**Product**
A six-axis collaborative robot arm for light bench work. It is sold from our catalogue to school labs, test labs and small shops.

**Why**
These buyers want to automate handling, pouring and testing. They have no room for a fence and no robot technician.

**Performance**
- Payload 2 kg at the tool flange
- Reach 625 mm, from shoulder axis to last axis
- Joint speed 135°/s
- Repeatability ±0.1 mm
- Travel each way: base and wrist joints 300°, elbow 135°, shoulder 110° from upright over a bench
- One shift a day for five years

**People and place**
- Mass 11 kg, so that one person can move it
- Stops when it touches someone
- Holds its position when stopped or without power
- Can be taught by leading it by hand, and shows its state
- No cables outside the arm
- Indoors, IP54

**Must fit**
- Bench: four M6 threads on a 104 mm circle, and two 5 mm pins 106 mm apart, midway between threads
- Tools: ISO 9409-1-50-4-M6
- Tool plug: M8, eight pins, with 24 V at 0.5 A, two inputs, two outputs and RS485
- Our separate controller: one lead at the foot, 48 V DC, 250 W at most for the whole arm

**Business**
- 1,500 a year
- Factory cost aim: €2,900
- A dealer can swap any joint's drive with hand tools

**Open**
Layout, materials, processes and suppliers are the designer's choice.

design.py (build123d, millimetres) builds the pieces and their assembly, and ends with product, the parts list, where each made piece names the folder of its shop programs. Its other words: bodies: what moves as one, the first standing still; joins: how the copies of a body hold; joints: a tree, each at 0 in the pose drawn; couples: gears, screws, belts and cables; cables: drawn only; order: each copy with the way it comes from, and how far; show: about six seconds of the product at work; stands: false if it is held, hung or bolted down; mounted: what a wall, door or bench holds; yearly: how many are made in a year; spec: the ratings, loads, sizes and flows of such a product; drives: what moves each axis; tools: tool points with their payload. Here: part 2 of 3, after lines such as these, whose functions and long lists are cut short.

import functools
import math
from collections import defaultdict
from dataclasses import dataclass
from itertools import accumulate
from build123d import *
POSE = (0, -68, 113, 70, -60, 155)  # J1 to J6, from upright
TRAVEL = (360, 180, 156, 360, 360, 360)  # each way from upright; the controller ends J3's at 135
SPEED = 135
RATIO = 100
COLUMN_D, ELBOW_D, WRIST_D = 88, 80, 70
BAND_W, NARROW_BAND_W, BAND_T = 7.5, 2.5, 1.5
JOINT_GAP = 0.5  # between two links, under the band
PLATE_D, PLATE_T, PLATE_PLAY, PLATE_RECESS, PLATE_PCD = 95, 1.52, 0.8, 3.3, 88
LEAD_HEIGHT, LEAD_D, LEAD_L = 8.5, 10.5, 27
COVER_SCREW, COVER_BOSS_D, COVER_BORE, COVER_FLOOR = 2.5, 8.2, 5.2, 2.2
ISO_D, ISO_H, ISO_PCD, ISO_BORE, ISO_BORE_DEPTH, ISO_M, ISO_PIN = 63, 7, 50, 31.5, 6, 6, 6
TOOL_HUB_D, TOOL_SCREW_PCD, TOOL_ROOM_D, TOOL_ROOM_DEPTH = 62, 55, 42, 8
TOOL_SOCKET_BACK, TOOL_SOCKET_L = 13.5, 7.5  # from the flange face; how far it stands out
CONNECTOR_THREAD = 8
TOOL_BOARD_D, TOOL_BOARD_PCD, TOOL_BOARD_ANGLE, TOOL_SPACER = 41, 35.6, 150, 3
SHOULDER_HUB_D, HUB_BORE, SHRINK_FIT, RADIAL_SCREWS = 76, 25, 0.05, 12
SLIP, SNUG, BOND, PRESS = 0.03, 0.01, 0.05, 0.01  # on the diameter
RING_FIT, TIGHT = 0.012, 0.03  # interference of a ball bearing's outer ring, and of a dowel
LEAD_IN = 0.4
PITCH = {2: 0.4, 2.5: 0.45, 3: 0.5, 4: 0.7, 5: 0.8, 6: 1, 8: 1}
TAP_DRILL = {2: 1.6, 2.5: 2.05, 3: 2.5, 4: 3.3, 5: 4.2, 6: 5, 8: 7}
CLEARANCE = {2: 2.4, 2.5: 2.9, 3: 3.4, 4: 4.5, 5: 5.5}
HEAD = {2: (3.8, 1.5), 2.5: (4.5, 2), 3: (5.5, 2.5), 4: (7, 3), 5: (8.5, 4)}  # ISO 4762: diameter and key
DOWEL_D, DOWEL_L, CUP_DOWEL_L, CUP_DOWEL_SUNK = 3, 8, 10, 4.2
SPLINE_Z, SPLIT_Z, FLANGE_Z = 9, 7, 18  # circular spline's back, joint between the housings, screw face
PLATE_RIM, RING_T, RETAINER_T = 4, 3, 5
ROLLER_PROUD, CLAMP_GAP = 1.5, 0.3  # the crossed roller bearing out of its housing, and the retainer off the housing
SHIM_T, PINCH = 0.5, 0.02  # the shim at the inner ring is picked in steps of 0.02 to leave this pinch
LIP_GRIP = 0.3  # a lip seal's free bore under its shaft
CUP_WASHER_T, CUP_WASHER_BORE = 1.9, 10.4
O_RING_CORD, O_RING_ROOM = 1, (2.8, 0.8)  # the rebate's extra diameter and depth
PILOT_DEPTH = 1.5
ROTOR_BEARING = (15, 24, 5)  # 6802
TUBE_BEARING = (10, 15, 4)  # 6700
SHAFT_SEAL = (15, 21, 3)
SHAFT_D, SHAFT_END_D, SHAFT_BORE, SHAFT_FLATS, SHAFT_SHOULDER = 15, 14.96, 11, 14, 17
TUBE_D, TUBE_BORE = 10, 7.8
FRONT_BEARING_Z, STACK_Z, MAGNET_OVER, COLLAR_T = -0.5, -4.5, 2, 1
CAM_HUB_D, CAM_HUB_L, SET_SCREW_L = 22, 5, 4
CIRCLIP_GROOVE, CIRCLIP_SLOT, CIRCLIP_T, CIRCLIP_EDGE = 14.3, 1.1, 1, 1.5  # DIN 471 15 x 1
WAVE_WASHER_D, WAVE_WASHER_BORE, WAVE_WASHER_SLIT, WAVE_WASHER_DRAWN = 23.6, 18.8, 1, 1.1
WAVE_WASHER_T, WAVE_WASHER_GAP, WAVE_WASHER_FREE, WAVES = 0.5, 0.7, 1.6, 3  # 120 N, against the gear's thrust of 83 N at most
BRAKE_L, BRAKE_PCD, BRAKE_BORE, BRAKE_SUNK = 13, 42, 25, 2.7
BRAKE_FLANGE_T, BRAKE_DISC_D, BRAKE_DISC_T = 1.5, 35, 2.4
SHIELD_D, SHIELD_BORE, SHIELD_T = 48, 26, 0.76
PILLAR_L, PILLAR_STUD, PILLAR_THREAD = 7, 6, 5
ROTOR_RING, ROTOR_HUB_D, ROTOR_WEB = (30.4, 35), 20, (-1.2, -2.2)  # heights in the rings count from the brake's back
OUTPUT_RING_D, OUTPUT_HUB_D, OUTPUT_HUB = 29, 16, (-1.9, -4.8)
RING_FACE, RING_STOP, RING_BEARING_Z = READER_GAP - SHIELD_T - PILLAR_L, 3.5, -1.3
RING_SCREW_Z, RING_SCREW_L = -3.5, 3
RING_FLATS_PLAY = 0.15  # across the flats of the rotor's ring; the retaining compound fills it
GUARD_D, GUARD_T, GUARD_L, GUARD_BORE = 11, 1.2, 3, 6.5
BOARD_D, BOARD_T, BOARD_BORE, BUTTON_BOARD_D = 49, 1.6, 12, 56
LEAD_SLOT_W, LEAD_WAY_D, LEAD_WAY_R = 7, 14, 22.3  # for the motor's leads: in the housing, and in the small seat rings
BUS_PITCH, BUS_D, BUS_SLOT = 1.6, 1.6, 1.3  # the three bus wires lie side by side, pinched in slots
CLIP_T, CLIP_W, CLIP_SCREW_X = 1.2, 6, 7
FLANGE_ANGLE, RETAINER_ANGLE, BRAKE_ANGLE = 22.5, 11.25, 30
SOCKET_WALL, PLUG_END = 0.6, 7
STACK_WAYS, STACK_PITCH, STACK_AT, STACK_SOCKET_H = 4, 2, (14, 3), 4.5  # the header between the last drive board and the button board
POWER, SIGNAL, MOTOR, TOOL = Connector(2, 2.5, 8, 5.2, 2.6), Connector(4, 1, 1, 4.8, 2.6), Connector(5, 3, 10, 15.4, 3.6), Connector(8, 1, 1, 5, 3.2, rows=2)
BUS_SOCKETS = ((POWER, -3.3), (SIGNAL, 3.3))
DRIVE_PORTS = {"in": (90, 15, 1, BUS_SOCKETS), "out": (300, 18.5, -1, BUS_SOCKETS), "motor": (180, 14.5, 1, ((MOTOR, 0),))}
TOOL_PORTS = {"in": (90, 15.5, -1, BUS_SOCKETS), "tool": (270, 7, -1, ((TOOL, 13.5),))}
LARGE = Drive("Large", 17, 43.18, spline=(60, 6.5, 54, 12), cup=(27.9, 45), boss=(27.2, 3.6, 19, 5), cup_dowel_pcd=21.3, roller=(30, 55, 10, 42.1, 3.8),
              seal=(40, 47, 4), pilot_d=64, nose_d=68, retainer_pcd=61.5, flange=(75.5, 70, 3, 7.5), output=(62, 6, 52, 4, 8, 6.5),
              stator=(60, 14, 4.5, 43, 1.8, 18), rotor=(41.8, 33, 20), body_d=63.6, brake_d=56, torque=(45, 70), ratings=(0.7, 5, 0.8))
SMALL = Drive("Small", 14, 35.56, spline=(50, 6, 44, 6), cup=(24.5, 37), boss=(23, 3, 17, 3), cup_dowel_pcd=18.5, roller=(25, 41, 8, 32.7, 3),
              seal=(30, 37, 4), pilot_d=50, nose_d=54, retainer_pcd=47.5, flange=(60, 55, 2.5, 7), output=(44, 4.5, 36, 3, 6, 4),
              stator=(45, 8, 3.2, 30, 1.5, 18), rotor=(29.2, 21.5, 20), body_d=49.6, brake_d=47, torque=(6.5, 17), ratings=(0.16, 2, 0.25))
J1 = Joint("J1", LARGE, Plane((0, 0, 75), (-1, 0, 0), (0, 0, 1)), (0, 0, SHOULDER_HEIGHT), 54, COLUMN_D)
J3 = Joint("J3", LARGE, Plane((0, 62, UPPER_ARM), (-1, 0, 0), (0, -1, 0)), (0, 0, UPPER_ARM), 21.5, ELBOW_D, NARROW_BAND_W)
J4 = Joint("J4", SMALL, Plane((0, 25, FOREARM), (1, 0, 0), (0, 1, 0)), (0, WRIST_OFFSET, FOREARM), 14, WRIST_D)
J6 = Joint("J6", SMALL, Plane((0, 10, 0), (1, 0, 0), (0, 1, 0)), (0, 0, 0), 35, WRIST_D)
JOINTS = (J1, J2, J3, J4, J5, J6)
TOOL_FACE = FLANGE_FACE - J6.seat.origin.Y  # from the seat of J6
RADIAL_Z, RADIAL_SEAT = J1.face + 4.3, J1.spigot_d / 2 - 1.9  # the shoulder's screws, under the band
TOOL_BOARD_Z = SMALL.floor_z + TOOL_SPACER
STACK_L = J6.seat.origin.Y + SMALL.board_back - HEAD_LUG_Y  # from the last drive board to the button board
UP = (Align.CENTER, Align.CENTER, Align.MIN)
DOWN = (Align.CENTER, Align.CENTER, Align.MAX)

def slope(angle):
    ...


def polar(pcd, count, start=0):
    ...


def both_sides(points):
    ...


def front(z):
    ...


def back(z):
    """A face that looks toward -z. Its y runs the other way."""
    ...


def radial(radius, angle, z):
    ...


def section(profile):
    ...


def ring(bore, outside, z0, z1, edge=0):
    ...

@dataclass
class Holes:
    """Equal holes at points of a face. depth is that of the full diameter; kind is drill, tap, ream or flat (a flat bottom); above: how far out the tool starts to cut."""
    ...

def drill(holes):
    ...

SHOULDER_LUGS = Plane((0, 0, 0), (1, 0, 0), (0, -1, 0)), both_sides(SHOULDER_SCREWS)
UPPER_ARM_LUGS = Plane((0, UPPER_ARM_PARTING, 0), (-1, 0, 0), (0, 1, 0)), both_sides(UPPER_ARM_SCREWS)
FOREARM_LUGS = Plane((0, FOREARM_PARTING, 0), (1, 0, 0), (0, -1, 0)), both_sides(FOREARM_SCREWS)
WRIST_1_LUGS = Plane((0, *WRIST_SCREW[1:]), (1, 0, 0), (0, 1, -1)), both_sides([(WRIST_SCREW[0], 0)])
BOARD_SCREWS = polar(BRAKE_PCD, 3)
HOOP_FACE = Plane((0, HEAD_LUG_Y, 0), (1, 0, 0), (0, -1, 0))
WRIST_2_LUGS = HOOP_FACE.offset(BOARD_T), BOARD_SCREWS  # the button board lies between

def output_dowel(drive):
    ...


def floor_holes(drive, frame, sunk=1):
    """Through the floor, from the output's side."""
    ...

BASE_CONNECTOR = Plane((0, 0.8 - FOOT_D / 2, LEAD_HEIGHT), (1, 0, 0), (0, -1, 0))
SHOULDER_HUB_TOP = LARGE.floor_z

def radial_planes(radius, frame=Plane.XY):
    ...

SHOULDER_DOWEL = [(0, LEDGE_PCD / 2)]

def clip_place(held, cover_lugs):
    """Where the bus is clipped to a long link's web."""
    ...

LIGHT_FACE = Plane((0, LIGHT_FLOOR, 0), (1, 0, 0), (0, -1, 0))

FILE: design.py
# ---------------------------------------------------------------- tool end, in the frame of the J6 cartridge


def tool_hub_profile():
    start = SMALL.output_z - PILOT_DEPTH
    return [(HUB_BORE, SMALL.output_z, LEAD_IN), (SMALL.output[0], SMALL.output_z), (SMALL.output[0], start, LEAD_IN),
            (TOOL_HUB_D - SLIP, start, LEAD_IN), (TOOL_HUB_D - SLIP, SMALL.floor_z, LEAD_IN), (HUB_BORE, SMALL.floor_z, 0.8)]


TOOL_DOWEL = [(-TOOL_SCREW_PCD / 2, 0)]


def tool_hub_holes():
    thick = SMALL.output[5] + PILOT_DEPTH
    return floor_holes(SMALL, Plane.XY, 0)[:2] + [
        Holes("flange threads", back(SMALL.output_z - PILOT_DEPTH), polar(TOOL_SCREW_PCD, 4, -FLANGE_ANGLE), 3, thick + 1.2, "tap"),
        Holes("flange dowel hole", back(SMALL.output_z - PILOT_DEPTH), TOOL_DOWEL, DOWEL_D - TIGHT, thick + 0.5, "ream"),
        Holes("board threads", back(SMALL.output_z), polar(TOOL_BOARD_PCD, 2, -TOOL_BOARD_ANGLE), 2, SMALL.output[5] + 1, "tap")]


def make_tool_hub():
    with BuildPart() as hub:
        revolve(section(tool_hub_profile()), Axis.Z)
        drill(tool_hub_holes())
    return hub.part


def tool_flange_profile():
    start, edge, step, room = J6.face + JOINT_GAP, J6.face + BAND_W, TOOL_FACE - ISO_H, TOOL_FACE - TOOL_ROOM_DEPTH
    return [(0, room), (TOOL_ROOM_D, room), (TOOL_ROOM_D, SMALL.floor_z, LEAD_IN), (TOOL_HUB_D, SMALL.floor_z), (TOOL_HUB_D, start, 0.6),
            (J6.spigot_d, start, LEAD_IN), (J6.spigot_d, edge), (WRIST_D, edge, 0.3), (WRIST_D, step, 2), (ISO_D - SLIP, step), (ISO_D - SLIP, TOOL_FACE, 0.6),
            (ISO_BORE, TOOL_FACE, 0.6), (ISO_BORE, TOOL_FACE - ISO_BORE_DEPTH), (0, TOOL_FACE - ISO_BORE_DEPTH)]


TOOL_SOCKET = radial(WRIST_D / 2 - 0.8, 90, TOOL_FACE - TOOL_SOCKET_BACK)
TOOL_SCREW_SEAT = SMALL.floor_z + 11


def tool_flange_holes():
    face, screws = front(TOOL_FACE), polar(TOOL_SCREW_PCD, 4, FLANGE_ANGLE)
    return {"face": [Holes("ISO 9409 threads", face, polar(ISO_PCD, 4, 45), ISO_M, 9, "tap"),
                     Holes("ISO 9409 pin hole", face, [(0, -ISO_PCD / 2)], ISO_PIN, 7, "ream"),
                     Holes("screw holes", face, screws, CLEARANCE[3], TOOL_FACE - SMALL.floor_z + 0.5),
                     Holes("counterbores", face, screws, 6, TOOL_FACE - TOOL_SCREW_SEAT, "flat")],
            "back": [Holes("hub dowel hole", back(SMALL.floor_z), TOOL_DOWEL, DOWEL_D + SLIP, 3.6, "ream")],
            "side": [Holes("socket seat", TOOL_SOCKET, [(0, 0)], 10.5, 0, "flat", 2),
                     Holes("socket thread", TOOL_SOCKET, [(0, 0)], 8, CONNECTOR_THREAD + 1.5, "tap"),
                     Holes("wire way", TOOL_SOCKET, [(0, 0)], TAP_DRILL[8], 14.5)]}


def make_tool_flange():
    with BuildPart() as flange:
        revolve(section(tool_flange_profile()), Axis.Z)
        for holes in tool_flange_holes().values():
            drill(holes)
    return flange.part


# ---------------------------------------------------------------- made pieces of a cartridge: all


def turned_piece(profile, holes=()):
    with BuildPart() as piece:
        revolve(section(profile), Axis.Z)
        drill(holes)
    return piece.part


def housing_screws(d):
    return polar(d.flange[1], 2, 90)


def scallops(d, face, depth, above=0):
    """Ways for the heads of the flange's screws, and for their driver."""
    points = polar(d.flange[1], 8, FLANGE_ANGLE) + housing_screws(d)
    return Holes("scallops", face, points, HEAD[d.flange[2]][0] + 0.5, depth, "flat", above)


def cup_dowels(d):
    return polar(d.cup_dowel_pcd, 2, 90)


def gear_housing_profile(d):
    """One bore centres the circular spline and the bearing plate."""
    spline, rebate, nose_front = d.spline[0] + 0.02, d.cup[1] + O_RING_ROOM[0], d.nose_front
    return [(spline, SPLIT_Z, LEAD_IN), (d.flange[0], SPLIT_Z, 0.3), (d.flange[0], FLANGE_Z, 0.3), (d.nose_d, FLANGE_Z), (d.nose_d, nose_front, 0.3),
            (d.roller[1], nose_front, LEAD_IN), (d.roller[1], d.roller_z), (d.cup[1], d.roller_z), (d.cup[1], d.spline_front + O_RING_ROOM[1]),
            (rebate, d.spline_front + O_RING_ROOM[1]), (rebate, d.spline_front), (spline, d.spline_front)]


def gear_housing_holes(d):
    through = FLANGE_Z - SPLIT_Z + 0.3
    return {"back": [Holes("circular spline threads", back(d.spline_front), polar(d.spline[2], d.spline[3]), 3, 8.5, "tap"),
                     Holes("mounting holes", back(SPLIT_Z), polar(d.flange[1], 8, FLANGE_ANGLE), CLEARANCE[d.flange[2]], through),
                     Holes("housing screw holes", back(SPLIT_Z), housing_screws(d), CLEARANCE[d.flange[2]], through)],
            "front": [Holes("retainer threads", front(d.nose_front), polar(d.retainer_pcd, 8, RETAINER_ANGLE), 2.5, 7.6, "tap"),
                      scallops(d, front(FLANGE_Z), 0, d.nose_front - FLANGE_Z)]}


def gear_housing(d):
    return turned_piece(gear_housing_profile(d), sum(gear_housing_holes(d).values(), []))


def retainer_profile(d):
    """Its recess centres on the bearing and is shallower than the bearing stands out, so that it presses the outer ring."""
    rim, top, lip = d.nose_front + CLAMP_GAP, d.roller_front + RETAINER_T, d.seal[1] - 2.6
    hub = d.retainer_pcd - HEAD[2.5][0] - 0.7
    return [(lip, d.roller_front), (d.roller[1] + SLIP, d.roller_front), (d.roller[1] + SLIP, rim, 0.3), (d.nose_d, rim, 0.3), (d.nose_d, d.retainer_seat, 0.3),
            (hub, d.retainer_seat), (hub, top, 0.3), (d.seal[1], top, LEAD_IN), (d.seal[1], top - d.seal[2]), (lip, top - d.seal[2])]


def retainer_holes(d):
    face, through = back(d.nose_front + CLAMP_GAP), d.retainer_seat - d.nose_front
    return [Holes("screw holes", face, polar(d.retainer_pcd, 8, -RETAINER_ANGLE), 2.7, through), scallops(d, face, through)]


def output_shaft_profile(d):
    """The seal's track is hard anodised. The bearing's journal, the bores and the threads are masked."""
    start, shoulder, under, bore = d.roller_z + PINCH, d.roller_front + SHIM_T, d.output_z - d.output[1], TUBE_D - SNUG + SLIP
    return [(bore, start, LEAD_IN), (d.roller[0] + PRESS, start, 0.6), (d.roller[0] + PRESS, shoulder), (d.seal[0], shoulder, 0.6), (d.seal[0], under),
            (d.output[0] - SLIP, under, 0.3), (d.output[0] - SLIP, d.output_z, LEAD_IN), (bore, d.output_z, LEAD_IN)]


def output_shaft_holes(d):
    _, thick, pcd, m, count, _ = d.output
    return {"back": [Holes("flexspline threads", back(d.roller_z + PINCH), polar(d.boss[2], 6), d.boss[3], 9.5, "tap"),
                     Holes("flexspline dowel holes", back(d.roller_z + PINCH), cup_dowels(d), DOWEL_D - TIGHT, CUP_DOWEL_SUNK, "ream")],
            "front": [Holes("link threads", front(d.output_z), polar(pcd, count), m, thick + 2.2 * PITCH[m], "tap"),
                      Holes("dowel hole", front(d.output_z), output_dowel(d), DOWEL_D - TIGHT, thick + 0.5, "ream")]}


def output_shaft(d):
    return turned_piece(output_shaft_profile(d), sum(output_shaft_holes(d).values(), []))


def clamp_ring_profile(d):
    """Between flexspline and output shaft; its rim clamps the bearing's inner ring."""
    outside = d.roller[0] + 6
    return [(TUBE_D + 0.1, d.cup_front, 0.3), (d.boss[0], d.cup_front), (d.boss[0], d.cup_front + 0.8), (outside, d.cup_front + 0.8, 0.3), (outside, d.roller_z, 0.3), (TUBE_D + 0.1, d.roller_z, 0.3)]


def clamp_ring_holes(d):
    return [Holes("screw holes", front(d.roller_z), polar(d.boss[2], 6), CLEARANCE[d.boss[3]], RING_T + 0.3),
            Holes("dowel holes", front(d.roller_z), cup_dowels(d), DOWEL_D + SLIP, RING_T + 0.3, "ream")]


def cup_washer(d):
    with BuildPart() as washer:
        Cylinder(d.boss[0] / 2, CUP_WASHER_T, align=UP)
        Hole(CUP_WASHER_BORE / 2)
        with PolarLocations(d.boss[2] / 2, 6):
            Hole(CLEARANCE[d.boss[3]] / 2)
    return washer.part


def cable_tube_profile(d):
    return [(TUBE_BORE, d.tube_back), (TUBE_D - SNUG, d.tube_back, 0.3), (TUBE_D - SNUG, d.output_z, 0.3), (TUBE_BORE, d.output_z)]


def bearing_plate_profile(d):
    """Half of its rim sits in the gear housing; the other half centres the motor housing."""
    rebate, floor, under = d.cup[1] + O_RING_ROOM[0], SPLINE_Z - O_RING_ROOM[1], SPLINE_Z - PLATE_RIM
    seat, shoulder = ROTOR_BEARING[1] - RING_FIT, FRONT_BEARING_Z + ROTOR_BEARING[2]
    return [(seat, FRONT_BEARING_Z, LEAD_IN), (29, FRONT_BEARING_Z, 0.5), (29, under), (d.spline[0] - SNUG, under, 0.3), (d.spline[0] - SNUG, SPLINE_Z, 0.3),
            (rebate, SPLINE_Z), (rebate, floor), (SHAFT_SEAL[1], floor, LEAD_IN), (SHAFT_SEAL[1], shoulder), (seat, shoulder)]


def bearing_plate_holes(d):
    return [Holes("screw holes", front(SPLINE_Z), polar(d.spline[2], d.spline[3]), CLEARANCE[3], PLATE_RIM + 0.3)]


def rotor_shaft_profile(d):
    """The bearings' journals are masked. The ends, with the seal's track, are hard anodised, and stay small enough for the bearings to pass."""
    collar, seat, journal, free = STACK_Z + MAGNET_OVER, d.rotor[1] - SLIP, SHAFT_D + PRESS, SHAFT_END_D
    rotor_back, bearing_back = d.stack_back - MAGNET_OVER, d.wall_z - ROTOR_BEARING[2]
    step = [(SHAFT_SHOULDER, d.wall_z), (SHAFT_SHOULDER, rotor_back), (seat, rotor_back, LEAD_IN)]
    return [(SHAFT_BORE, d.shaft_back, 0.6), (free, d.shaft_back, 0.3), (free, bearing_back - 0.4), (journal, bearing_back), (journal, d.wall_z), *step, (seat, collar),
            (d.rotor[1] + 3, collar), (d.rotor[1] + 3, collar + COLLAR_T), (SHAFT_SHOULDER, collar + COLLAR_T), (SHAFT_SHOULDER, FRONT_BEARING_Z), (journal, FRONT_BEARING_Z),
            (journal, FRONT_BEARING_Z + ROTOR_BEARING[2]), (free, FRONT_BEARING_Z + ROTOR_BEARING[2] + 0.4), (free, d.shaft_front, 0.3), (SHAFT_BORE, d.shaft_front, 0.6)]


def shaft_flats(d):
    """From and to, along the shaft: for the encoder ring and the brake disc, and for the wave generator, which stops on their ends."""
    return (d.shaft_back, d.housing_back - 0.5), (d.spline_front, d.shaft_front)


def rotor_shaft(d):
    with BuildPart() as shaft:
        revolve(section(rotor_shaft_profile(d)), Axis.Z)
        revolve(section(ring(CIRCLIP_GROOVE, SHAFT_D + 1, d.cam_front, d.cam_front + CIRCLIP_SLOT)), Axis.Z, mode=Mode.SUBTRACT)
        for z0, z1 in shaft_flats(d):
            with Locations((0, SHAFT_FLATS / 2 + 1, z0), (0, -SHAFT_FLATS / 2 - 1, z0)):
                Box(SHAFT_D, 2, z1 - z0, align=UP, mode=Mode.SUBTRACT)
    return shaft.part


def motor_housing_profile(d):
    bore, inside, pilot = d.stator[0] + BOND, d.stator[0] - 2 * d.stator[4] + 0.4, -d.flange[3]
    mouth_ = [(d.spline[0] + 0.02, SPLIT_Z, LEAD_IN), (d.spline[0] + 0.02, 1.5), (bore, 1.5, 0.6)] if d.spline[0] > d.stator[0] else [(bore, SPLIT_Z, LEAD_IN)]
    return [(ROTOR_BEARING[1] + 0.01, d.housing_back, 0.3), (d.body_d, d.housing_back, 0.5), (d.body_d, pilot - 1), (d.pilot_d - SLIP, pilot + 1), (d.pilot_d - SLIP, 0),
            (d.flange[0], 0, 0.3), (d.flange[0], SPLIT_Z, 0.3), *mouth_, (bore, d.stack_back), (inside, d.stack_back), (inside, d.wall_z), (ROTOR_BEARING[1] + 0.01, d.wall_z, LEAD_IN)]


def motor_housing_holes(d):
    _, pcd, m, _ = d.flange
    return {"front": [Holes("mounting holes", front(SPLIT_Z), polar(pcd, 8, FLANGE_ANGLE), CLEARANCE[m], SPLIT_Z + 0.3),
                      Holes("housing threads", front(SPLIT_Z), housing_screws(d), m, SPLIT_Z + 2.2 * PITCH[m], "tap")],
            "back": [Holes("brake threads", back(d.housing_back), polar(BRAKE_PCD, 3, -BRAKE_ANGLE), 2.5, 6.9, "tap"),
                     Holes("dowel hole", back(0), [(pcd / 2, 0)], DOWEL_D - TIGHT, DOWEL_L / 2, "ream")]}


def lead_slot(d):
    """The motor's leads leave the housing here: radius to the centre of the slot's inner end, and its floor."""
    return d.stator[0] / 2 - 1.5, d.wall_z + 1


def motor_housing(d):
    inner, floor = lead_slot(d)
    with BuildPart() as housing:
        revolve(section(motor_housing_profile(d)), Axis.Z)
        with BuildSketch(front(floor)):
            with PolarLocations(inner + 10, 1, DRIVE_PORTS["motor"][0]):
                SlotCenterToCenter(20, LEAD_SLOT_W)
        extrude(amount=d.housing_back - floor, mode=Mode.SUBTRACT)
        for holes in motor_housing_holes(d).values():
            drill(holes)
    return housing.part


def make_shield():
    with BuildPart() as shield:
        Cylinder(SHIELD_D / 2, SHIELD_T, align=UP)
        Hole(SHIELD_BORE / 2)
        with Locations(*BOARD_SCREWS):
            Hole(CLEARANCE[2.5] / 2)
    return shield.part


GUARD_OUTSIDE = [(TUBE_BORE - 0.2, -GUARD_L), (TUBE_BORE + 0.2, 0.8 - GUARD_L), (TUBE_BORE + 0.2, 0), (GUARD_D, 0), (GUARD_D - 0.2, GUARD_T)]


def make_cable_guard():
    return turned_piece([(GUARD_BORE, -GUARD_L), *GUARD_OUTSIDE, (GUARD_BORE + 1.6, GUARD_T), (GUARD_BORE + 0.2, 0.3)])


def make_cable_anchor():
    """In the tube's output end. Its slot stretches over the plugs and grips the bus, so that the twist stays in the tube."""
    with BuildPart() as anchor:
        revolve(section([(0, -GUARD_L), *GUARD_OUTSIDE, (0, GUARD_T)]), Axis.Z)
        with BuildSketch():
            SlotCenterToCenter(2 * BUS_PITCH + 0.3, BUS_SLOT)
        extrude(amount=GUARD_L, both=True, mode=Mode.SUBTRACT)
    return anchor.part


def make_board_grommet():
    """It lines a drive board's bore. Its slot stretches over the plugs and grips the bus, so that the twist doesn't reach them. +x is toward the plugs."""
    neck, rim, hollow = BOARD_BORE + 0.3, BOARD_BORE + 1.2, BOARD_BORE - 2
    profile = [(0, -0.7), (rim - 1, -0.7), (rim, 0), (neck, 0), (neck, BOARD_T), (rim, BOARD_T), (rim - 0.2, BOARD_T + 0.6), (hollow, BOARD_T + 0.6), (hollow - 0.2, 0), (0, 0)]
    with BuildPart() as grommet:
        revolve(section(profile), Axis.Z)
        with BuildSketch():
            with Locations((0.2, 0)):
                SlotCenterToCenter(2 * BUS_PITCH + 0.3, BUS_SLOT, rotation=90)
        extrude(amount=-1, mode=Mode.SUBTRACT)
    return grommet.part


def make_large_gear_housing():
    return gear_housing(LARGE)


def make_small_gear_housing():
    return gear_housing(SMALL)


def make_large_retainer():
    return turned_piece(retainer_profile(LARGE), retainer_holes(LARGE))


def make_small_retainer():
    return turned_piece(retainer_profile(SMALL), retainer_holes(SMALL))


def make_large_output_shaft():
    return output_shaft(LARGE)


def make_small_output_shaft():
    return output_shaft(SMALL)


def make_large_clamp_ring():
    return turned_piece(clamp_ring_profile(LARGE), clamp_ring_holes(LARGE))


def make_small_clamp_ring():
    return turned_piece(clamp_ring_profile(SMALL), clamp_ring_holes(SMALL))


def make_large_cup_washer():
    return cup_washer(LARGE)


def make_small_cup_washer():
    return cup_washer(SMALL)


def make_large_cable_tube():
    return turned_piece(cable_tube_profile(LARGE))


def make_small_cable_tube():
    return turned_piece(cable_tube_profile(SMALL))


def make_large_bearing_plate():
    return turned_piece(bearing_plate_profile(LARGE), bearing_plate_holes(LARGE))


def make_small_bearing_plate():
    return turned_piece(bearing_plate_profile(SMALL), bearing_plate_holes(SMALL))


def make_large_rotor_shaft():
    return rotor_shaft(LARGE)


def make_small_rotor_shaft():
    return rotor_shaft(SMALL)


def make_large_motor_housing():
    return motor_housing(LARGE)


def make_small_motor_housing():
    return motor_housing(SMALL)


# ---------------------------------------------------------------- bare boards, the parts' side up: all

TOOL_BOARD_SCREWS = polar(TOOL_BOARD_PCD, 2, TOOL_BOARD_ANGLE)


def bare_board(d, screws, hole, bore=0):
    with BuildPart() as board:
        with BuildSketch():
            Circle(d / 2)
            if bore:
                Circle(bore / 2, mode=Mode.SUBTRACT)
            with Locations(*screws):
                Circle(hole / 2, mode=Mode.SUBTRACT)
        extrude(amount=BOARD_T)
    return board.part


def make_drive_board():
    return bare_board(BOARD_D, BOARD_SCREWS, 2.7, BOARD_BORE)


def make_tool_board():
    return bare_board(TOOL_BOARD_D, TOOL_BOARD_SCREWS, 2.2, BOARD_BORE)


def make_button_board():
    return bare_board(BUTTON_BOARD_D, BOARD_SCREWS, 2.7)




def hexagon(across_flats, z0, z1):
    return Solid.extrude(Face(Wire.make_polygon([(*p, z0) for p in polar(across_flats / math.cos(math.radians(30)), 6)])), (0, 0, z1 - z0))


def shank(m, length):
    return [(0, -length), (m, -length, 0.12 * m), (m, 0)]


def make_cap_screw(m, length):
    head, key = HEAD[m]
    with BuildPart() as screw:
        revolve(section(shank(m, length) + [(head, 0), (head, m, 0.1 * m), (0, m)]), Axis.Z)
        add(hexagon(key, 0.45 * m, m), mode=Mode.SUBTRACT)
    return screw.part


def make_button_screw(length):
    with BuildPart() as screw:
        revolve(section(shank(3, length) + [(5.7, 0), (5.7, 0.25), (5.2, 0.66), (2.6, 1.65), (0, 1.65)]), Axis.Z)
        add(hexagon(2, 0.66, 1.65), mode=Mode.SUBTRACT)
    return screw.part


def make_set_screw(m, length):
    with BuildPart() as screw:
        revolve(section(shank(m, length) + [(0, 0)]), Axis.Z)
        add(hexagon(0.6 * m - 0.3, -1.2, 0), mode=Mode.SUBTRACT)
    return screw.part


def make_circlip():
    """DIN 471 15 x 1, sprung into its groove."""
    inner, lug, back_, gap, hole = CIRCLIP_GROOVE / 2, 3.6, 2.2, 3.3, 1.7
    with BuildPart() as circlip:
        with BuildSketch():
            with Locations((0, 0.2 * back_)):
                Circle(inner + 0.8 * back_)
            with Locations(*both_sides([(gap, -0.6 * inner)])):
                Rectangle(gap + 0.1, inner + lug, align=(Align.CENTER, Align.MAX))
            Circle(inner + lug, mode=Mode.INTERSECT)
            Circle(inner, mode=Mode.SUBTRACT)
            Rectangle(gap, inner + 2 * lug, align=(Align.CENTER, Align.MAX), mode=Mode.SUBTRACT)
            with Locations(*both_sides([(gap, -math.sqrt((inner + lug - hole) ** 2 - gap**2))])):
                Circle(hole / 2, mode=Mode.SUBTRACT)
        extrude(amount=CIRCLIP_T)
    return circlip.part


def shim_size(d):
    return d.roller[0], d.seal[0] - 1


def make_shim(d):
    bore, outside = shim_size(d)
    return turned_piece(ring(bore + 0.1, outside, d.roller_front, d.roller_front + SHIM_T))


def make_dowel(length):
    return turned_piece([(0, 0), (DOWEL_D, 0, 0.3), (DOWEL_D, length, 0.3), (0, length)])


def make_pillar():
    with BuildPart() as pillar:
        add(hexagon(5, 0, PILLAR_L))
        revolve(section(shank(2.5, PILLAR_STUD) + [(0, 0)]), Axis.Z)
        with Locations((0, 0, PILLAR_L)):
            Cylinder(1.25, PILLAR_THREAD, align=DOWN, mode=Mode.SUBTRACT)
    return pillar.part


def make_spacer():
    return turned_piece(ring(2.2, 4, 0, TOOL_SPACER))


def ball_track(d, width):
    return [(d, 0.3 * width), (d - 0.2 * width, 0.5 * width), (d, 0.7 * width)]


def make_inner_ring(bearing):
    bore, outside, width = bearing
    land = bore + 0.32 * (outside - bore)
    return turned_piece([(bore, 0, 0.2), (land, 0), *ball_track(land, width), (land, width), (bore, width, 0.2)])


def make_outer_ring(bearing):
    """With its seals, and the balls as one ridge"""
    bore, outside, width = bearing
    seal, race = bore + 0.33 * (outside - bore), outside - 0.32 * (outside - bore)
    return turned_piece([(seal, 0.3), (race, 0.3), (race, 0), (outside, 0, 0.2), (outside, width, 0.2), (race, width), (race, width - 0.3), (seal, width - 0.3), *ball_track(seal, width)[::-1]])


def roller_track(d, side):
    """The crossed rollers are drawn as one ridge on the inner ring"""
    _, _, width, circle, roller = d.roller
    middle, half = d.roller_z + width / 2, 0.7 * roller
    return [(circle + side, middle - half), (circle + max(side, 0) + 2 * half, middle), (circle + side, middle + half)]


def make_roller_outer_ring(d):
    outside, inside = d.roller[1], d.roller[3] + 0.5
    return turned_piece([(inside, d.roller_z), (outside, d.roller_z, 0.4), (outside, d.roller_front, 0.4), (inside, d.roller_front), *roller_track(d, 0.5)[::-1]])


def make_roller_inner_ring(d):
    bore, outside = d.roller[0], d.roller[3] - 0.5
    return turned_piece([(bore, d.roller_z, 0.4), (outside, d.roller_z), *roller_track(d, -0.5), (outside, d.roller_front), (bore, d.roller_front, 0.4)])


def make_lip_seal(seal):
    """Its open side, toward the grease, is up. The lip is drawn at its free size."""
    shaft, outside, width = seal
    corners = ((0.9, 0), (1, 0.1), (1, 1), (0.72, 1), (0.72, 0.3), (0.4, 0.3), (0.4, 0.95), (0.25, 0.95), (0, 0.72), (0.2, 0.3), (0.2, 0))
    return turned_piece([(shaft + across * (outside - shaft) - (0 if across else LIP_GRIP), along * width) for across, along in corners])


def make_o_ring(d):
    with BuildPart() as o_ring:
        Torus((d.cup[1] + O_RING_CORD) / 2, O_RING_CORD / 2)
    return o_ring.part


def make_wave_washer():
    """Of flat wire, open at one trough. Its long travel takes up the bearings' play and widths. It is drawn partly pressed, a few tenths into its bearing."""
    wave = (WAVE_WASHER_DRAWN - WAVE_WASHER_T) / 2
    rim = lambda d: Edge.make_spline([(x, y, wave + wave * math.cos(k * math.pi / 6)) for k, (x, y) in enumerate(polar(d, 12 * WAVES))], periodic=True)
    with BuildPart() as washer:
        extrude(Face.make_surface_from_curves(rim(WAVE_WASHER_BORE), rim(WAVE_WASHER_D)), amount=WAVE_WASHER_T, dir=(0, 0, 1))
        Box(WAVE_WASHER_D, WAVE_WASHER_SLIT, 2 * WAVE_WASHER_FREE, align=(Align.MAX, Align.CENTER, Align.CENTER), mode=Mode.SUBTRACT)
    return washer.part


def make_circular_spline(d):
    """The fine teeth of the set are drawn as smooth faces"""
    outside, width, pcd, count = d.spline
    return turned_piece(ring(d.pitch_d + 0.1, outside, SPLINE_Z, d.spline_front, 0.3), [Holes("screw holes", front(d.spline_front), polar(pcd, count), 3.5, width)])


def make_flexspline(d):
    teeth, wall, (boss, thick, pcd, m) = d.pitch_d - 0.25, 0.45, d.boss
    cup, inside, end = teeth - wall, teeth - 3 * wall, d.cup_front - 0.2
    profile = [(inside, SPLINE_Z), (teeth, SPLINE_Z), (teeth, d.spline_front), (cup, d.spline_front + wall), (cup, end, 1.6), (boss, end), (boss, d.cup_front),
               (TUBE_D, d.cup_front), (TUBE_D, d.cup_front - thick), (boss, d.cup_front - thick), (boss, end - wall), (inside, end - wall, 1.35)]
    face = front(d.cup_front)
    return turned_piece(profile, [Holes("screw holes", face, polar(pcd, 6), m + 0.5, thick), Holes("dowel holes", face, cup_dowels(d), DOWEL_D + SLIP, thick)])


def set_screw_planes(d, radius):
    return [radial(radius, angle, d.spline_front + CAM_HUB_L / 2) for angle in (90, 270)]


def bore_flats(z0, z1, play=0.04):
    """What a bore has to fit the rotor shaft's flats."""
    return [Solid.make_box(7, 1, z1 - z0, Plane((-3.5, side * (SHAFT_FLATS + play + 1) / 2 - 0.5, z0))) for side in (1, -1)]


def make_wave_generator(d):
    """Its hub is broached to order. The flats carry the torque, and the set screws take up their play. The cam's ellipse, a few tenths, isn't drawn"""
    outside, balls, ball = 0.95 * d.pitch_d, 0.82 * d.pitch_d, 0.07 * d.pitch_d
    middle = (SPLINE_Z + d.spline_front) / 2
    profile = [(SHAFT_D, SPLINE_Z + 0.3, 0.3), (outside, SPLINE_Z + 0.3), (outside, d.spline_front), (balls + 0.8 * ball, d.spline_front), (balls + 0.8 * ball, middle),
               (balls - 0.8 * ball, middle), (balls - 0.8 * ball, d.spline_front), (CAM_HUB_D, d.spline_front), (CAM_HUB_D, d.cam_front, 0.3), (SHAFT_D, d.cam_front)]
    with BuildPart() as cam:
        revolve(section(profile), Axis.Z)
        add(bore_flats(d.spline_front, d.cam_front))
        drill([Holes("set screw", p, [(0, 0)], 3, 4.5, "flat") for p in set_screw_planes(d, CAM_HUB_D / 2)])
    return cam.part


def make_stator_stack(d):
    outside, length, _, inside, _, slots = d.stator
    with BuildPart() as stack:
        revolve(section(ring(inside, outside, d.stack_back, STACK_Z)), Axis.Z)
        with Locations((0, 0, d.stack_back)), PolarLocations(inside / 2, slots):
            Box(2.4, 1.2, length, align=UP, mode=Mode.SUBTRACT)
    return stack.part


def make_stator_windings(d):
    outside, _, tall, inside, rim, slots = d.stator
    with BuildPart() as windings:
        for root, tip in ((STACK_Z, STACK_Z + tall), (d.stack_back, d.stack_back - tall)):
            revolve(section([(inside + 2.6, root), (outside - 2 * rim, root), (outside - 2 * rim, tip, 1.1), (inside + 2.6, tip, 1.1)]), Axis.Z)
            with Locations((0, 0, tip)), PolarLocations((outside + inside) / 4, slots):
                Box((outside - inside) / 2, 0.8, 1.5 * tall, mode=Mode.SUBTRACT)
    return windings.part


def make_rotor(d):
    outside, bore, poles = d.rotor
    with BuildPart() as rotor:
        revolve(section(ring(bore, outside, d.stack_back - MAGNET_OVER, STACK_Z + MAGNET_OVER)), Axis.Z)
        with Locations((0, 0, d.stack_back - MAGNET_OVER)), PolarLocations(outside / 2, poles):
            Box((outside - bore) / 2, 0.5, d.stator[1] + 2 * MAGNET_OVER, align=UP, mode=Mode.SUBTRACT)
    return rotor.part


def make_brake_body(d):
    """Friction flange, armature and coil body."""
    near, far = d.housing_back - BRAKE_FLANGE_T, d.housing_back - BRAKE_FLANGE_T - BRAKE_DISC_T - 0.3
    profile = [(18, d.housing_back), (d.brake_d, d.housing_back), (d.brake_d, far - 1.5), (d.brake_d - 2, far - 1.5), (d.brake_d - 2, far - 1.7), (d.brake_d, far - 1.7),
               (d.brake_d, d.brake_back, 0.5), (BRAKE_BORE, d.brake_back), (BRAKE_BORE, far), (BRAKE_DISC_D + 2, far), (BRAKE_DISC_D + 2, near), (18, near)]
    face, screws = back(d.brake_back), polar(BRAKE_PCD, 3, -BRAKE_ANGLE)
    return turned_piece(profile, [Holes("screw holes", face, screws, 2.7, BRAKE_L, "flat"), Holes("counterbores", face, screws, 5.4, BRAKE_SUNK, "flat"),
                                  Holes("pillar threads", face, BOARD_SCREWS, 2.5, PILLAR_STUD + 0.5, "flat")])


def make_brake_disc(d):
    with BuildPart() as disc:
        with BuildSketch(front(d.housing_back - BRAKE_FLANGE_T - 0.15)):
            Circle(BRAKE_DISC_D / 2)
            with BuildSketch(mode=Mode.SUBTRACT):
                Circle(SHAFT_D / 2 + 0.01)
                Rectangle(SHAFT_D + 1, SHAFT_FLATS + 0.04, mode=Mode.INTERSECT)
        extrude(amount=-BRAKE_DISC_T)
    return disc.part


def ring_screw_planes(radius, angles=(90, 180)):
    return [radial(radius, angle, RING_SCREW_Z) for angle in angles]


def make_rotor_ring():
    """One magnetic track on a hub, which carries the tube's bearing. It slides onto the shaft's flats by hand, and medium retaining compound holds it on its shoulder.
    The holes in its rim let a key reach the output ring's screws, and take a puller's hooks once it is warmed."""
    (inside, outside), (near, far), bore, seat = ROTOR_RING, ROTOR_WEB, SHAFT_D, TUBE_BEARING[1] - RING_FIT
    land, top = RING_BEARING_Z + TUBE_BEARING[2], RING_STOP + 5
    profile = [(seat, RING_BEARING_Z, 0.3), (OUTPUT_HUB_D + 1, RING_BEARING_Z), (OUTPUT_HUB_D + 1, far), (inside, far), (inside, RING_FACE), (outside, RING_FACE), (outside, near),
               (ROTOR_HUB_D, near), (ROTOR_HUB_D, top), (bore, top, 0.3), (bore, RING_STOP), (13.4, RING_STOP), (13.4, land), (seat, land)]
    with BuildPart() as hub:
        revolve(section(profile), Axis.Z)
        add(bore_flats(RING_STOP, top - 0.3, RING_FLATS_PLAY))
        drill([Holes("key way", p, [(0, 0)], CLEARANCE[2], 3, "flat", 0.5) for p in ring_screw_planes(outside / 2, range(0, 360, 90))])
    return hub.part


def make_output_ring():
    """Two magnetic tracks on a disc, which is set level with the rotor's ring and held by two set screws."""
    (near, far), recess = OUTPUT_HUB, GUARD_D + 0.5
    profile = [(TUBE_D + 0.02, near, 0.3), (OUTPUT_HUB_D, near), (OUTPUT_HUB_D, far), (OUTPUT_RING_D, far), (OUTPUT_RING_D, RING_FACE), (recess, RING_FACE),
               (recess, RING_FACE + GUARD_T), (TUBE_D + 0.02, RING_FACE + GUARD_T)]
    return turned_piece(profile, [Holes("set screw", p, [(0, 0)], 2, RING_SCREW_L + 0.5, "flat") for p in ring_screw_planes(OUTPUT_HUB_D / 2)])


def plug_body(c, grip=0):
    """With its key, which is off centre."""
    start, width = 0.5, c.width + grip
    key = Solid.make_box(PLUG_END - start, 1, 0.4, Plane((start, 0.6, SOCKET_WALL + c.height)))
    return Solid.make_box(PLUG_END - start, width, c.height, Plane((start, -width / 2, SOCKET_WALL))).fuse(key)


def make_socket(c):
    """The mouth is toward +x."""
    with BuildPart() as socket:
        with Locations((1.5, 0, 0)):
            Box(6, c.width + 2 * SOCKET_WALL, c.height + 2 * SOCKET_WALL + 0.2, align=UP)
        add(plug_body(c), mode=Mode.SUBTRACT)
    return socket.part


def make_plug(c):
    with BuildPart() as plug:
        add(plug_body(c, 0.06))
    return plug.part


def stack_pins(z0, z1):
    return [Solid.make_box(0.5, 0.5, z1 - z0, Plane((-0.25, STACK_PITCH * (k - (STACK_WAYS - 1) / 2) - 0.25, z0))) for k in range(STACK_WAYS)]


def make_stack_socket():
    with BuildPart() as socket:
        Box(2.4, STACK_PITCH * STACK_WAYS + 0.4, STACK_SOCKET_H, align=UP)
        add(stack_pins(1, STACK_SOCKET_H), mode=Mode.SUBTRACT)
    return socket.part


def make_stack_header():
    with BuildPart() as header:
        Box(2, STACK_PITCH * STACK_WAYS, 2, align=DOWN)
        add(stack_pins(1.5 - STACK_L, -2))
    return header.part


def make_wire_clip():
    """The bus runs along y under its bridge."""
    span = 2 * BUS_PITCH + BUS_D + 0.2
    with BuildPart() as clip:
        Box(span + 2 * CLIP_T, CLIP_W, BUS_D + CLIP_T, align=UP)
        with Locations((CLIP_SCREW_X / 2 + 1.5, 0)):
            Box(CLIP_SCREW_X + 3, CLIP_W, CLIP_T, align=UP)
        Box(span, CLIP_W, BUS_D, align=UP, mode=Mode.SUBTRACT)
        with Locations((CLIP_SCREW_X, 0)):
            Hole(CLEARANCE[2.5] / 2)
    return clip.part


def make_base_connector():
    grip = [row for z in (4, 7, 10) for row in ((LEAD_D, z), (LEAD_D - 0.8, z + 0.3), (LEAD_D - 0.8, z + 0.9), (LEAD_D, z + 1.2))]
    return turned_piece(shank(8, CONNECTOR_THREAD) + [(LEAD_D, 0), *grip, (LEAD_D, LEAD_L - 9), (8, LEAD_L, 0.4), (0, LEAD_L)])


def make_tool_socket():
    pins = Holes("contacts", front(TOOL_SOCKET_L), [(0, 0), *polar(4.2, 7)], 0.8, 3, "flat")
    return turned_piece(shank(8, CONNECTOR_THREAD) + [(10, 0), (10, 3, 0.4), (8.6, 3), (8.6, TOOL_SOCKET_L, 0.4), (0, TOOL_SOCKET_L)], [pins])


# ---------------------------------------------------------------- where each copy goes, and in which order

LINKS = ("base", "shoulder", "upper arm", "forearm", "wrist 1", "wrist 2", "flange")
PLACES, BODIES = defaultdict(list), {link: [] for link in LINKS}
JOINS, ORDER, CABLES, HINGES, COUPLES, DRIVES = [], [], [], [], [], []
FLIP = Rot(180, 0, 0)


def axis_of(joint):
    return Vector(*(abs(v) for v in joint.seat.z_dir))


FRAMES = list(accumulate(zip(JOINTS, POSE), lambda frame, turn: frame * Pos(*turn[0].origin) * Rot(*(axis_of(turn[0]) * turn[1])), initial=Pos()))


def xyz(vector):
    return [round(v, 4) for v in vector]


def point(frame, *local):
    return (frame * Pos(*local)).position

def way(frame, *local):
    return (point(frame, *local) - frame.position).normalized()


def pattern(frame, points, z=0, turn=Rot()):
    return [frame * Pos(x, y, z) * turn for x, y in points]


def put(name, body, *places):
    """Adds copies of a piece to a body, and gives their names."""
    names = [f"{name}-{len(PLACES[name]) + k + 1}" for k in range(len(places))]
    PLACES[name] += places
    BODIES.setdefault(body, []).extend(names)
    return names


def join(copies, others, how):
    JOINS.extend([copy, others[0], how] for copy in copies)
    return copies


def first(copies):
    return {"put": copies}


def along(frame, copies, local=(0, 0, 1), travel=130):
    return {"put": copies, "from": xyz(way(frame, *local)), "travel": travel}


def behind(frame, copies, travel=130):
    return along(frame, copies, (0, 0, -1), travel)


def group(name, *steps):
    ORDER.append({"group": name, "steps": list(steps)})
    return [f"@{name}"]


def one_by_one(name, body, places, travel=20):
    """Screws that point different ways, each along its own axis."""
    return [along(place, put(name, body, place), travel=travel) for place in places]


def screw(m, length):
    return f"Screw M{m}x{length}"


def port_frame(board, port):
    """On a board's top face, with x toward the sockets' mouths. Angles turn from the board's x toward its -y."""
    angle, radius, outward, _ = port
    return board * Rot(0, 0, -angle) * Pos(radius, 0, BOARD_T) * Rot(0, 0, 0 if outward > 0 else 180)


def socket_places(board, port):
    return [(c, port_frame(board, port) * Pos(0, across)) for c, across in port[3]]


def drive_board_frame(k):
    return FRAMES[k] * JOINTS[k].seat.location * back(JOINTS[k].drive.board_back + BOARD_T).location


def sockets(name, body, frame, ports, *more):
    """A board with its sockets soldered on."""
    board = put(name, body, frame)
    fitted = {key: [join(put(f"Socket {c.ways}-way", body, place), board, "solder") for c, place in socket_places(frame, port)] for key, port in ports.items()}
    extra = [copy for piece, place in more for copy in join(put(piece, body, place), board, "solder")]
    return [first(board), along(frame, [copy for port in fitted.values() for copy, in port] + extra, travel=20)], fitted


def plug_in(body, frame, port, fitted):
    plugs = [copy for (c, place), socket in zip(socket_places(frame, port), fitted) for copy in join(put(f"Plug {c.ways}-way", body, place), socket, "press")]
    return {"put": plugs, "path": [xyz(way(port_frame(frame, port), 1, 0, 0) * 4.3), xyz(way(frame, 0, 0, 1) * 60)]}


def bearing(size, place, outer_body, inner_body):
    return put(f"Bearing {size} outer ring", outer_body, place), put(f"Bearing {size} inner ring", inner_body, place)


def cartridge(k):
    """Places the drive of a joint and builds it aside. Gives the group, and the step that plugs the bus into it."""
    joint, d, size = JOINTS[k], JOINTS[k].drive, JOINTS[k].drive.name
    case, output, spinner = LINKS[k], LINKS[k + 1], f"{joint.name} rotor"
    fixed, turning = FRAMES[k] * joint.seat.location, FRAMES[k + 1] * joint.out.location
    at = lambda z, frame=fixed: frame * Pos(0, 0, z)

    # Output end
    gear_case = put(f"{size} gear housing", case, fixed)
    roller = put(f"{size} roller outer ring", case, fixed) + put(f"{size} roller inner ring", output, turning)
    retainer_ = put(f"{size} retainer", case, fixed)
    output_seal = join(put(f"{size} output seal", case, at(d.roller_front + RETAINER_T) * FLIP), retainer_, "press")
    retainer_screws = put(screw(2.5, 10), case, *pattern(fixed, polar(d.retainer_pcd, 8, RETAINER_ANGLE), d.retainer_seat))
    flange = join(put(f"{size} output shaft", output, turning), roller[1:], "press")
    shim = put(f"{size} shim", output, turning)
    tube = join(put(f"{size} cable tube", output, turning), flange, "glue")
    flange_dowel = join(put("Dowel", output, *pattern(turning, output_dowel(d), d.output_z - DOWEL_L / 2)), flange, "press")
    cup_pins = join(put("Flexspline dowel", output, *pattern(turning, cup_dowels(d), d.roller_z + CUP_DOWEL_SUNK - CUP_DOWEL_L)), flange, "press")
    guard = join(put("Cable guard", output, at(d.tube_back, turning) * FLIP), tube, "press")
    anchor = join(put("Cable anchor", output, at(d.output_z, turning)), tube, "press")

    # Gear
    washer_z, seal_z = d.cup_front - d.boss[1] - CUP_WASHER_T, O_RING_ROOM[1] / 2
    clamp = put(f"{size} clamp ring", output, turning)
    cup = put(f"{size} flexspline", output, turning)
    washer = put(f"{size} cup washer", output, at(washer_z, turning))
    cup_screws = put(screw(d.boss[3], 16), output, *pattern(turning, polar(d.boss[2], 6), washer_z, FLIP))
    o_rings = put(f"{size} O-ring", case, at(d.spline_front + seal_z), at(SPLINE_Z - seal_z))
    spline = put(f"{size} circular spline", case, fixed)
    spline_screws = put(screw(3, 16), case, *pattern(fixed, polar(*d.spline[2:]), SPLINE_Z - PLATE_RIM, FLIP))
    cam = put(f"{size} wave generator", spinner, fixed)
    set_screws = one_by_one("Set screw", spinner, [fixed * p.location for p in set_screw_planes(d, SHAFT_FLATS / 2 + SET_SCREW_L)], 25)
    circlip = put("Circlip", spinner, at(d.cam_front))

    # Motor
    shaft = put(f"{size} rotor shaft", spinner, fixed)
    join(circlip, shaft, "snap")
    rotor = join(put(f"{size} rotor", spinner, fixed), shaft, "glue")
    plate = put(f"{size} bearing plate", case, fixed)
    shaft_seal = join(put("Rotor seal", case, at(SPLINE_Z - O_RING_ROOM[1] - SHAFT_SEAL[2])), plate, "press")
    motor_case = put(f"{size} motor housing", case, fixed)
    stator = join(put(f"{size} stator", case, fixed), motor_case, "glue") + put(f"{size} windings", case, fixed)
    case_dowel = join(put("Dowel", case, fixed * Pos(d.flange[1] / 2, 0, -DOWEL_L / 2)), motor_case, "press")
    case_screws = put(screw(d.flange[2], 16), case, *pattern(fixed, housing_screws(d), FLANGE_Z))
    front_bearing, rear_bearing = (bearing(6802, at(z), case, spinner) for z in (FRONT_BEARING_Z, d.wall_z - ROTOR_BEARING[2]))
    join(front_bearing[1] + rear_bearing[1], shaft, "press")
    join(front_bearing[0], plate, "press")
    spring = put("Wave washer", case, at(d.housing_back))

    # Brake, encoders and board
    brake = put(f"{size} brake", case, fixed) + put(f"{size} brake disc", spinner, fixed)
    brake_screws = put(screw(2.5, 16), case, *pattern(fixed, polar(BRAKE_PCD, 3, BRAKE_ANGLE), d.brake_back + BRAKE_SUNK, FLIP))
    shield = put("Shield", case, at(d.brake_back - SHIELD_T))
    board = drive_board_frame(k)
    pillars = put("Pillar", case, *pattern(board, BOARD_SCREWS, -PILLAR_L))
    rotor_ring = join(put("Rotor encoder ring", spinner, at(d.brake_back)), shaft, "glue")
    output_ring = put("Output encoder ring", output, at(d.brake_back))
    ring_screws = one_by_one("Ring set screw", output, [at(d.brake_back) * p.location for p in ring_screw_planes((TUBE_D - SNUG) / 2 + RING_SCREW_L)], 25)
    tube_bearing = bearing(6700, at(d.brake_back + RING_BEARING_Z), spinner, output)  # the tube's one support; it floats along the tube
    join(tube_bearing[0], rotor_ring, "press")
    board_steps, socket = sockets("Drive board", case, board, DRIVE_PORTS, ("Stacking socket", board * Pos(*STACK_AT, BOARD_T)))
    grommet = join(put("Board grommet", case, board * Rot(0, 0, -DRIVE_PORTS["out"][0])), board_steps[0]["put"], "press")
    board_screws = put(screw(2.5, 5), case, *pattern(board, BOARD_SCREWS, BOARD_T))

    # The finished bus lead is drawn through the tube last, plugs first, before grommet and anchor go in.
    built = group(
        f"{joint.name} drive", first(gear_case), along(fixed, roller),
        along(fixed, group(f"{joint.name} retainer", first(retainer_), along(fixed, output_seal))), along(fixed, retainer_screws),
        along(fixed, group(f"{joint.name} output", first(flange), behind(fixed, cup_pins), behind(fixed, tube), behind(fixed, shim), along(fixed, flange_dowel))),
        *(behind(fixed, copies) for copies in (clamp, cup, washer, cup_screws, o_rings[:1], spline)),
        behind(fixed, group(
            f"{joint.name} rotor", first(shaft), behind(fixed, rotor), behind(fixed, sum(rear_bearing, [])), along(fixed, sum(front_bearing, [])),
            along(fixed, group(f"{joint.name} plate", first(plate), along(fixed, shaft_seal + o_rings[1:]))),
            along(fixed, cam), along(fixed, circlip, travel=10), *set_screws)),
        behind(fixed, spline_screws),
        behind(fixed, group(f"{joint.name} stator", first(motor_case), along(fixed, stator), behind(fixed, case_dowel))), along(fixed, case_screws),
        *(behind(fixed, copies) for copies in (spring, brake, brake_screws, shield, pillars)),
        behind(fixed, group(f"{joint.name} ring", first(rotor_ring), behind(fixed, sum(tube_bearing, []), 20))), behind(fixed, output_ring), *ring_screws, behind(fixed, guard),
        behind(fixed, group(f"{joint.name} board", *board_steps)), behind(fixed, board_screws), along(board, grommet, travel=20), along(fixed, anchor, travel=20),
        *(plug_in(case, board, DRIVE_PORTS[key], socket[key]) for key in ("motor", "out")))

    line = {"type": "hinge", "on": case, "at": xyz(point(fixed, 0, 0, d.roller_z)), "axis": xyz(way(FRAMES[k], *axis_of(joint)))}
    HINGES.extend([{"name": joint.name, "moves": output, "range": [-TRAVEL[k] - POSE[k], TRAVEL[k] - POSE[k]], **line}, {"name": spinner, "moves": spinner, **line}])
    COUPLES.append({"follows": spinner, "drive": joint.name, "ratio": -RATIO, "between": cam + cup, "unit": True})
    DRIVES.append({"joint": joint.name, "by": stator[:1] + rotor, "rated": d.torque[0], "peak": d.torque[1], "speed": SPEED, "brake": True})
    return built, plug_in(case, board, DRIVE_PORTS["in"], socket["in"])


def mount(k):
    """A cartridge goes into its link from the seam's side."""
    d, fixed = JOINTS[k].drive, FRAMES[k] * JOINTS[k].seat.location
    built, bus_plug = cartridge(k)
    screws = put(screw(d.flange[2], 25), LINKS[k], *pattern(fixed, polar(d.flange[1], 8, FLANGE_ANGLE), FLANGE_Z))
    ORDER.extend([along(fixed, built), along(fixed, screws, travel=70), bus_plug])


def fasten(k, copies):
    """A link or hub goes onto the output of a cartridge."""
    d, turning = JOINTS[k].drive, FRAMES[k + 1] * JOINTS[k].out.location
    name = screw(4, 12) if d is LARGE else "Button screw M3x8" if JOINTS[k] is J6 else screw(3, 8)
    screws = put(name, LINKS[k + 1], *pattern(turning, polar(d.output[2], d.output[4]), d.floor_z))
    ORDER.extend([along(turning, copies, travel=70), along(turning, screws, travel=90)])


def seam(k, name, link):
    """The step that stretches a band onto a link's spigot."""
    place = FRAMES[k + 1] * JOINTS[k].out.offset(JOINTS[k].face).location
    return behind(place, join(put(name, LINKS[k + 1], place), link, "press"), 20)


CLIPS = {2: clip_place(J3, UPPER_ARM_LUGS), 3: clip_place(J4, FOREARM_LUGS)}


def close(k, name, cover_lugs):
    face, points = FRAMES[k] * cover_lugs[0].location, cover_lugs[1]
    lid = put(f"{name} cover", LINKS[k], FRAMES[k])
    strip = join(put(f"{name} gasket", LINKS[k], FRAMES[k]), lid, "glue")
    screws = put(screw(COVER_SCREW, 8), LINKS[k], *pattern(face, points, COVER_FLOOR))
    step = along(face, group(f"{name} lid", first(lid), behind(face, strip, 100)), travel=100)
    if cover_lugs is WRIST_2_LUGS:  # it slides on clear of the gasket's long sides, and comes down on them at the end
        step = {"put": step["put"], "path": [xyz(way(face, 0, 1, 1) * 1.5), xyz(way(face, 0, 0, 1) * 100)]}
    ORDER.extend([step, along(face, screws, travel=60)])
    return lid


def build_base():
    connector = BASE_CONNECTOR.location
    ORDER.extend([first(put("Base", "base", Pos())), along(connector, put("Base connector", "base", connector), travel=20)])
    mount(0)
    under = back(PLATE_RECESS - PLATE_T).location
    plate = put("Base plate", "base", Pos(0, 0, PLATE_RECESS - PLATE_T))
    strip = join(put("Base gasket", "base", Pos(0, 0, PLATE_RECESS)), plate, "glue")
    ORDER.extend([along(under, group("base lid", first(plate), behind(under, strip, 10)), travel=10),
                  along(under, put("Button screw M3x6", "base", *pattern(under, polar(PLATE_PCD, 4, FLANGE_ANGLE))), travel=15)])


def build_shoulder():
    turning = FRAMES[1] * J1.out.location
    hub, link = put("Shoulder hub", "shoulder", turning), put("Shoulder", "shoulder", FRAMES[1])
    dowel = join(put("Dowel", "shoulder", *pattern(turning, SHOULDER_DOWEL, SHOULDER_HUB_TOP - DOWEL_L / 2)), hub, "press")
    fasten(0, group("shoulder hub", first(hub), along(turning, dowel, travel=20)))
    ORDER.extend([along(turning, join(link, hub, "press"), travel=30), *one_by_one("Button screw M3x8", "shoulder", [turning * p.location for p in radial_planes(RADIAL_SEAT)])])
    ORDER.append({"put": seam(0, "Column band", link)["put"], "in_place": "opened"})


def build_arm():
    for k, (name, band_) in enumerate((("Upper arm", "Column band"), ("Forearm", "Elbow band"), ("Wrist 1", "Wrist band"), ("Wrist 2", "Wrist band")), 1):
        mount(k)
        link = put(name, LINKS[k + 1], FRAMES[k + 1])
        fasten(k, group(f"{name} with band", first(link), seam(k, band_, link)))
        if k + 1 in CLIPS:
            place = FRAMES[k + 1] * CLIPS[k + 1].location
            ORDER.extend([along(place, put("Wire clip", LINKS[k + 1], place), travel=20),
                          along(place, put(screw(2.5, 5), LINKS[k + 1], place * Pos(CLIP_SCREW_X, 0, CLIP_T)), travel=20)])
    mount(5)


TOOL_FRAME = FRAMES[6] * J6.out.location
TOOL_BOARD_FRAME = TOOL_FRAME * Pos(0, 0, TOOL_BOARD_Z)


def build_tool_end():
    hub, flange = put("Tool hub", "flange", TOOL_FRAME), put("Tool flange", "flange", TOOL_FRAME)
    dowel = join(put("Dowel", "flange", *pattern(TOOL_FRAME, TOOL_DOWEL, SMALL.floor_z + 3 - DOWEL_L)), hub, "press")
    fasten(5, group("hub", first(hub), along(TOOL_FRAME, dowel, travel=20)))
    board, socket_seat = TOOL_BOARD_FRAME, TOOL_FRAME * TOOL_SOCKET.location
    board_steps, socket = sockets("Tool board", "flange", board, TOOL_PORTS)
    ORDER.extend([along(board, put("Spacer", "flange", *pattern(board, TOOL_BOARD_SCREWS, -TOOL_SPACER)), travel=20), along(board, group("tool board", *board_steps), travel=20),
                  along(board, put(screw(2, 8), "flange", *pattern(board, TOOL_BOARD_SCREWS, BOARD_T)), travel=20)])
    built = group("tool end", first(flange), seam(5, "Tool band", flange), along(socket_seat, put("Tool socket", "flange", socket_seat), travel=20))
    # The socket's lead is long enough to be plugged while the flange is held off.
    ORDER.extend(plug_in("flange", board, TOOL_PORTS[key], socket[key]) for key in TOOL_PORTS)
    screws = put(screw(3, 16), "flange", *pattern(TOOL_FRAME, polar(TOOL_SCREW_PCD, 4, FLANGE_ANGLE), TOOL_SCREW_SEAT))
    ORDER.extend([along(TOOL_FRAME, built, travel=40), along(TOOL_FRAME, screws, travel=40)])


def fit_covers():
    board = FRAMES[5] * HOOP_FACE.location
    panel = put("Button board", "wrist 2", board)
    header = join(put("Stacking header", "wrist 2", board * Pos(*STACK_AT)), panel, "solder")
    ORDER.append(along(board, group("button board", first(panel), behind(board, header, 20)), travel=30))
    lids = [close(k, name, cover_lugs) for k, (name, cover_lugs) in enumerate(
        (("Shoulder", SHOULDER_LUGS), ("Upper arm", UPPER_ARM_LUGS), ("Forearm", FOREARM_LUGS), ("Wrist 1", WRIST_1_LUGS), ("Wrist 2", WRIST_2_LUGS)), 1)]
    recess = FRAMES[5] * LIGHT_FACE.location
    light = join(put("Light ring", "wrist 2", recess), lids[-1], "glue")
    button = join(put("Button", "wrist 2", recess), light, "press")
    ORDER.append(along(recess, group("light ring with button", first(light), behind(recess, button, 20)), travel=20))


# ---------------------------------------------------------------- wiring: all

PHASE_D, BRAKE_LEAD_D, TOOL_LEAD_D = 1.4, 0.8, 2.4
# The bus's wires: place across in the slots and at a port, diameter, colour.
BUS = ((-BUS_PITCH, BUS_SOCKETS[0][1] + POWER.across(1), PHASE_D, "red plastic"), (0, BUS_SOCKETS[0][1] + POWER.across(2), PHASE_D, "black plastic"),
       (BUS_PITCH, BUS_SOCKETS[1][1], BUS_D, "violet plastic"))
PHASES = ((BUS_PITCH, 2, "yellow plastic"), (0, 3, "green plastic"), (-BUS_PITCH, 4, "blue plastic"))  # place across in the housing's slot, way of the plug
BRAKE_LEADS = ((5, 1, "red plastic"), (-5, 5, "black plastic"))
BEND = 3.1  # radius over diameter
SLACK_R, SLACK_L, SLACK_TURNS = 1.4, 56, 2  # the loose helix in each tube


def run(body, frame, corners, radius):
    """Points and directions of a wire that runs through corners in a frame, with an arc at each."""
    corners = [point(frame, *c) for c in corners]
    ways = [(b - a).normalized() for a, b in zip(corners, corners[1:])]
    points = [(corners[0], ways[0])]
    for corner, before, after in zip(corners[1:], ways, ways[1:]):
        leg = radius * slope(before.get_angle(after) / 2)
        points += [(corner - before * leg, before), (corner + after * leg, after)]
    return [[body, xyz(p), xyz(w)] for p, w in points + [(corners[-1], ways[-1])]]


def bus_port(k):
    """Where the bus arrives, in the frame of a link."""
    return FRAMES[k].inverse() * (port_frame(TOOL_BOARD_FRAME, TOOL_PORTS["in"]) if k == 6 else port_frame(drive_board_frame(k), DRIVE_PORTS["in"]))


def bus_corners(k):
    """The bus's way through a link, from the connector or from inside the cable tube: y and z."""
    _, y, z = point(bus_port(k), PLUG_END, 0, POWER.wire_h)
    if k == 0:
        return [(BASE_CONNECTOR.origin.Y + CONNECTOR_THREAD, LEAD_HEIGHT), (-38, LEAD_HEIGHT), (-29, z), (y, z)]
    start = JOINTS[k - 1].out.offset(JOINTS[k - 1].drive.output_z - GUARD_L - 1).origin
    bends = {1: [(0, -68), (y, -48)], 4: [(-28, 0), (-28, z)], 5: [(0, -28), (y, -28)]}.get(k, [(y, 0)])
    if k in CLIPS:
        web = CLIPS[k].offset(BUS_D / 2).origin.Y
        bends = [(web, 0), (web, z - (11 if abs(y - web) < 3 else 40)), (y, z - 5)]
    return [(start.Y, start.Z), *bends, (y, z)]


def slack(body, frame, across, twist):
    """A wire of the bus along a frame's -z. It is 1.4 longer than the straight way; a whole turn of the joint takes 0.9 of that."""

    def at(s):
        swell, turn, lie = SLACK_R * math.sin(math.pi * s), 2 * math.pi * SLACK_TURNS * s, math.radians(twist) * (1 - math.cos(math.pi * s)) / 2
        return point(frame, swell * math.cos(turn) - across * math.sin(lie), swell * math.sin(turn) + across * math.cos(lie), -SLACK_L * s)

    steps = [n / (4 * SLACK_TURNS) for n in range(1, 4 * SLACK_TURNS + 1)]
    return [[body, xyz(at(s)), xyz((at(s + 0.01) - at(s - 0.01)).normalized())] for s in steps]
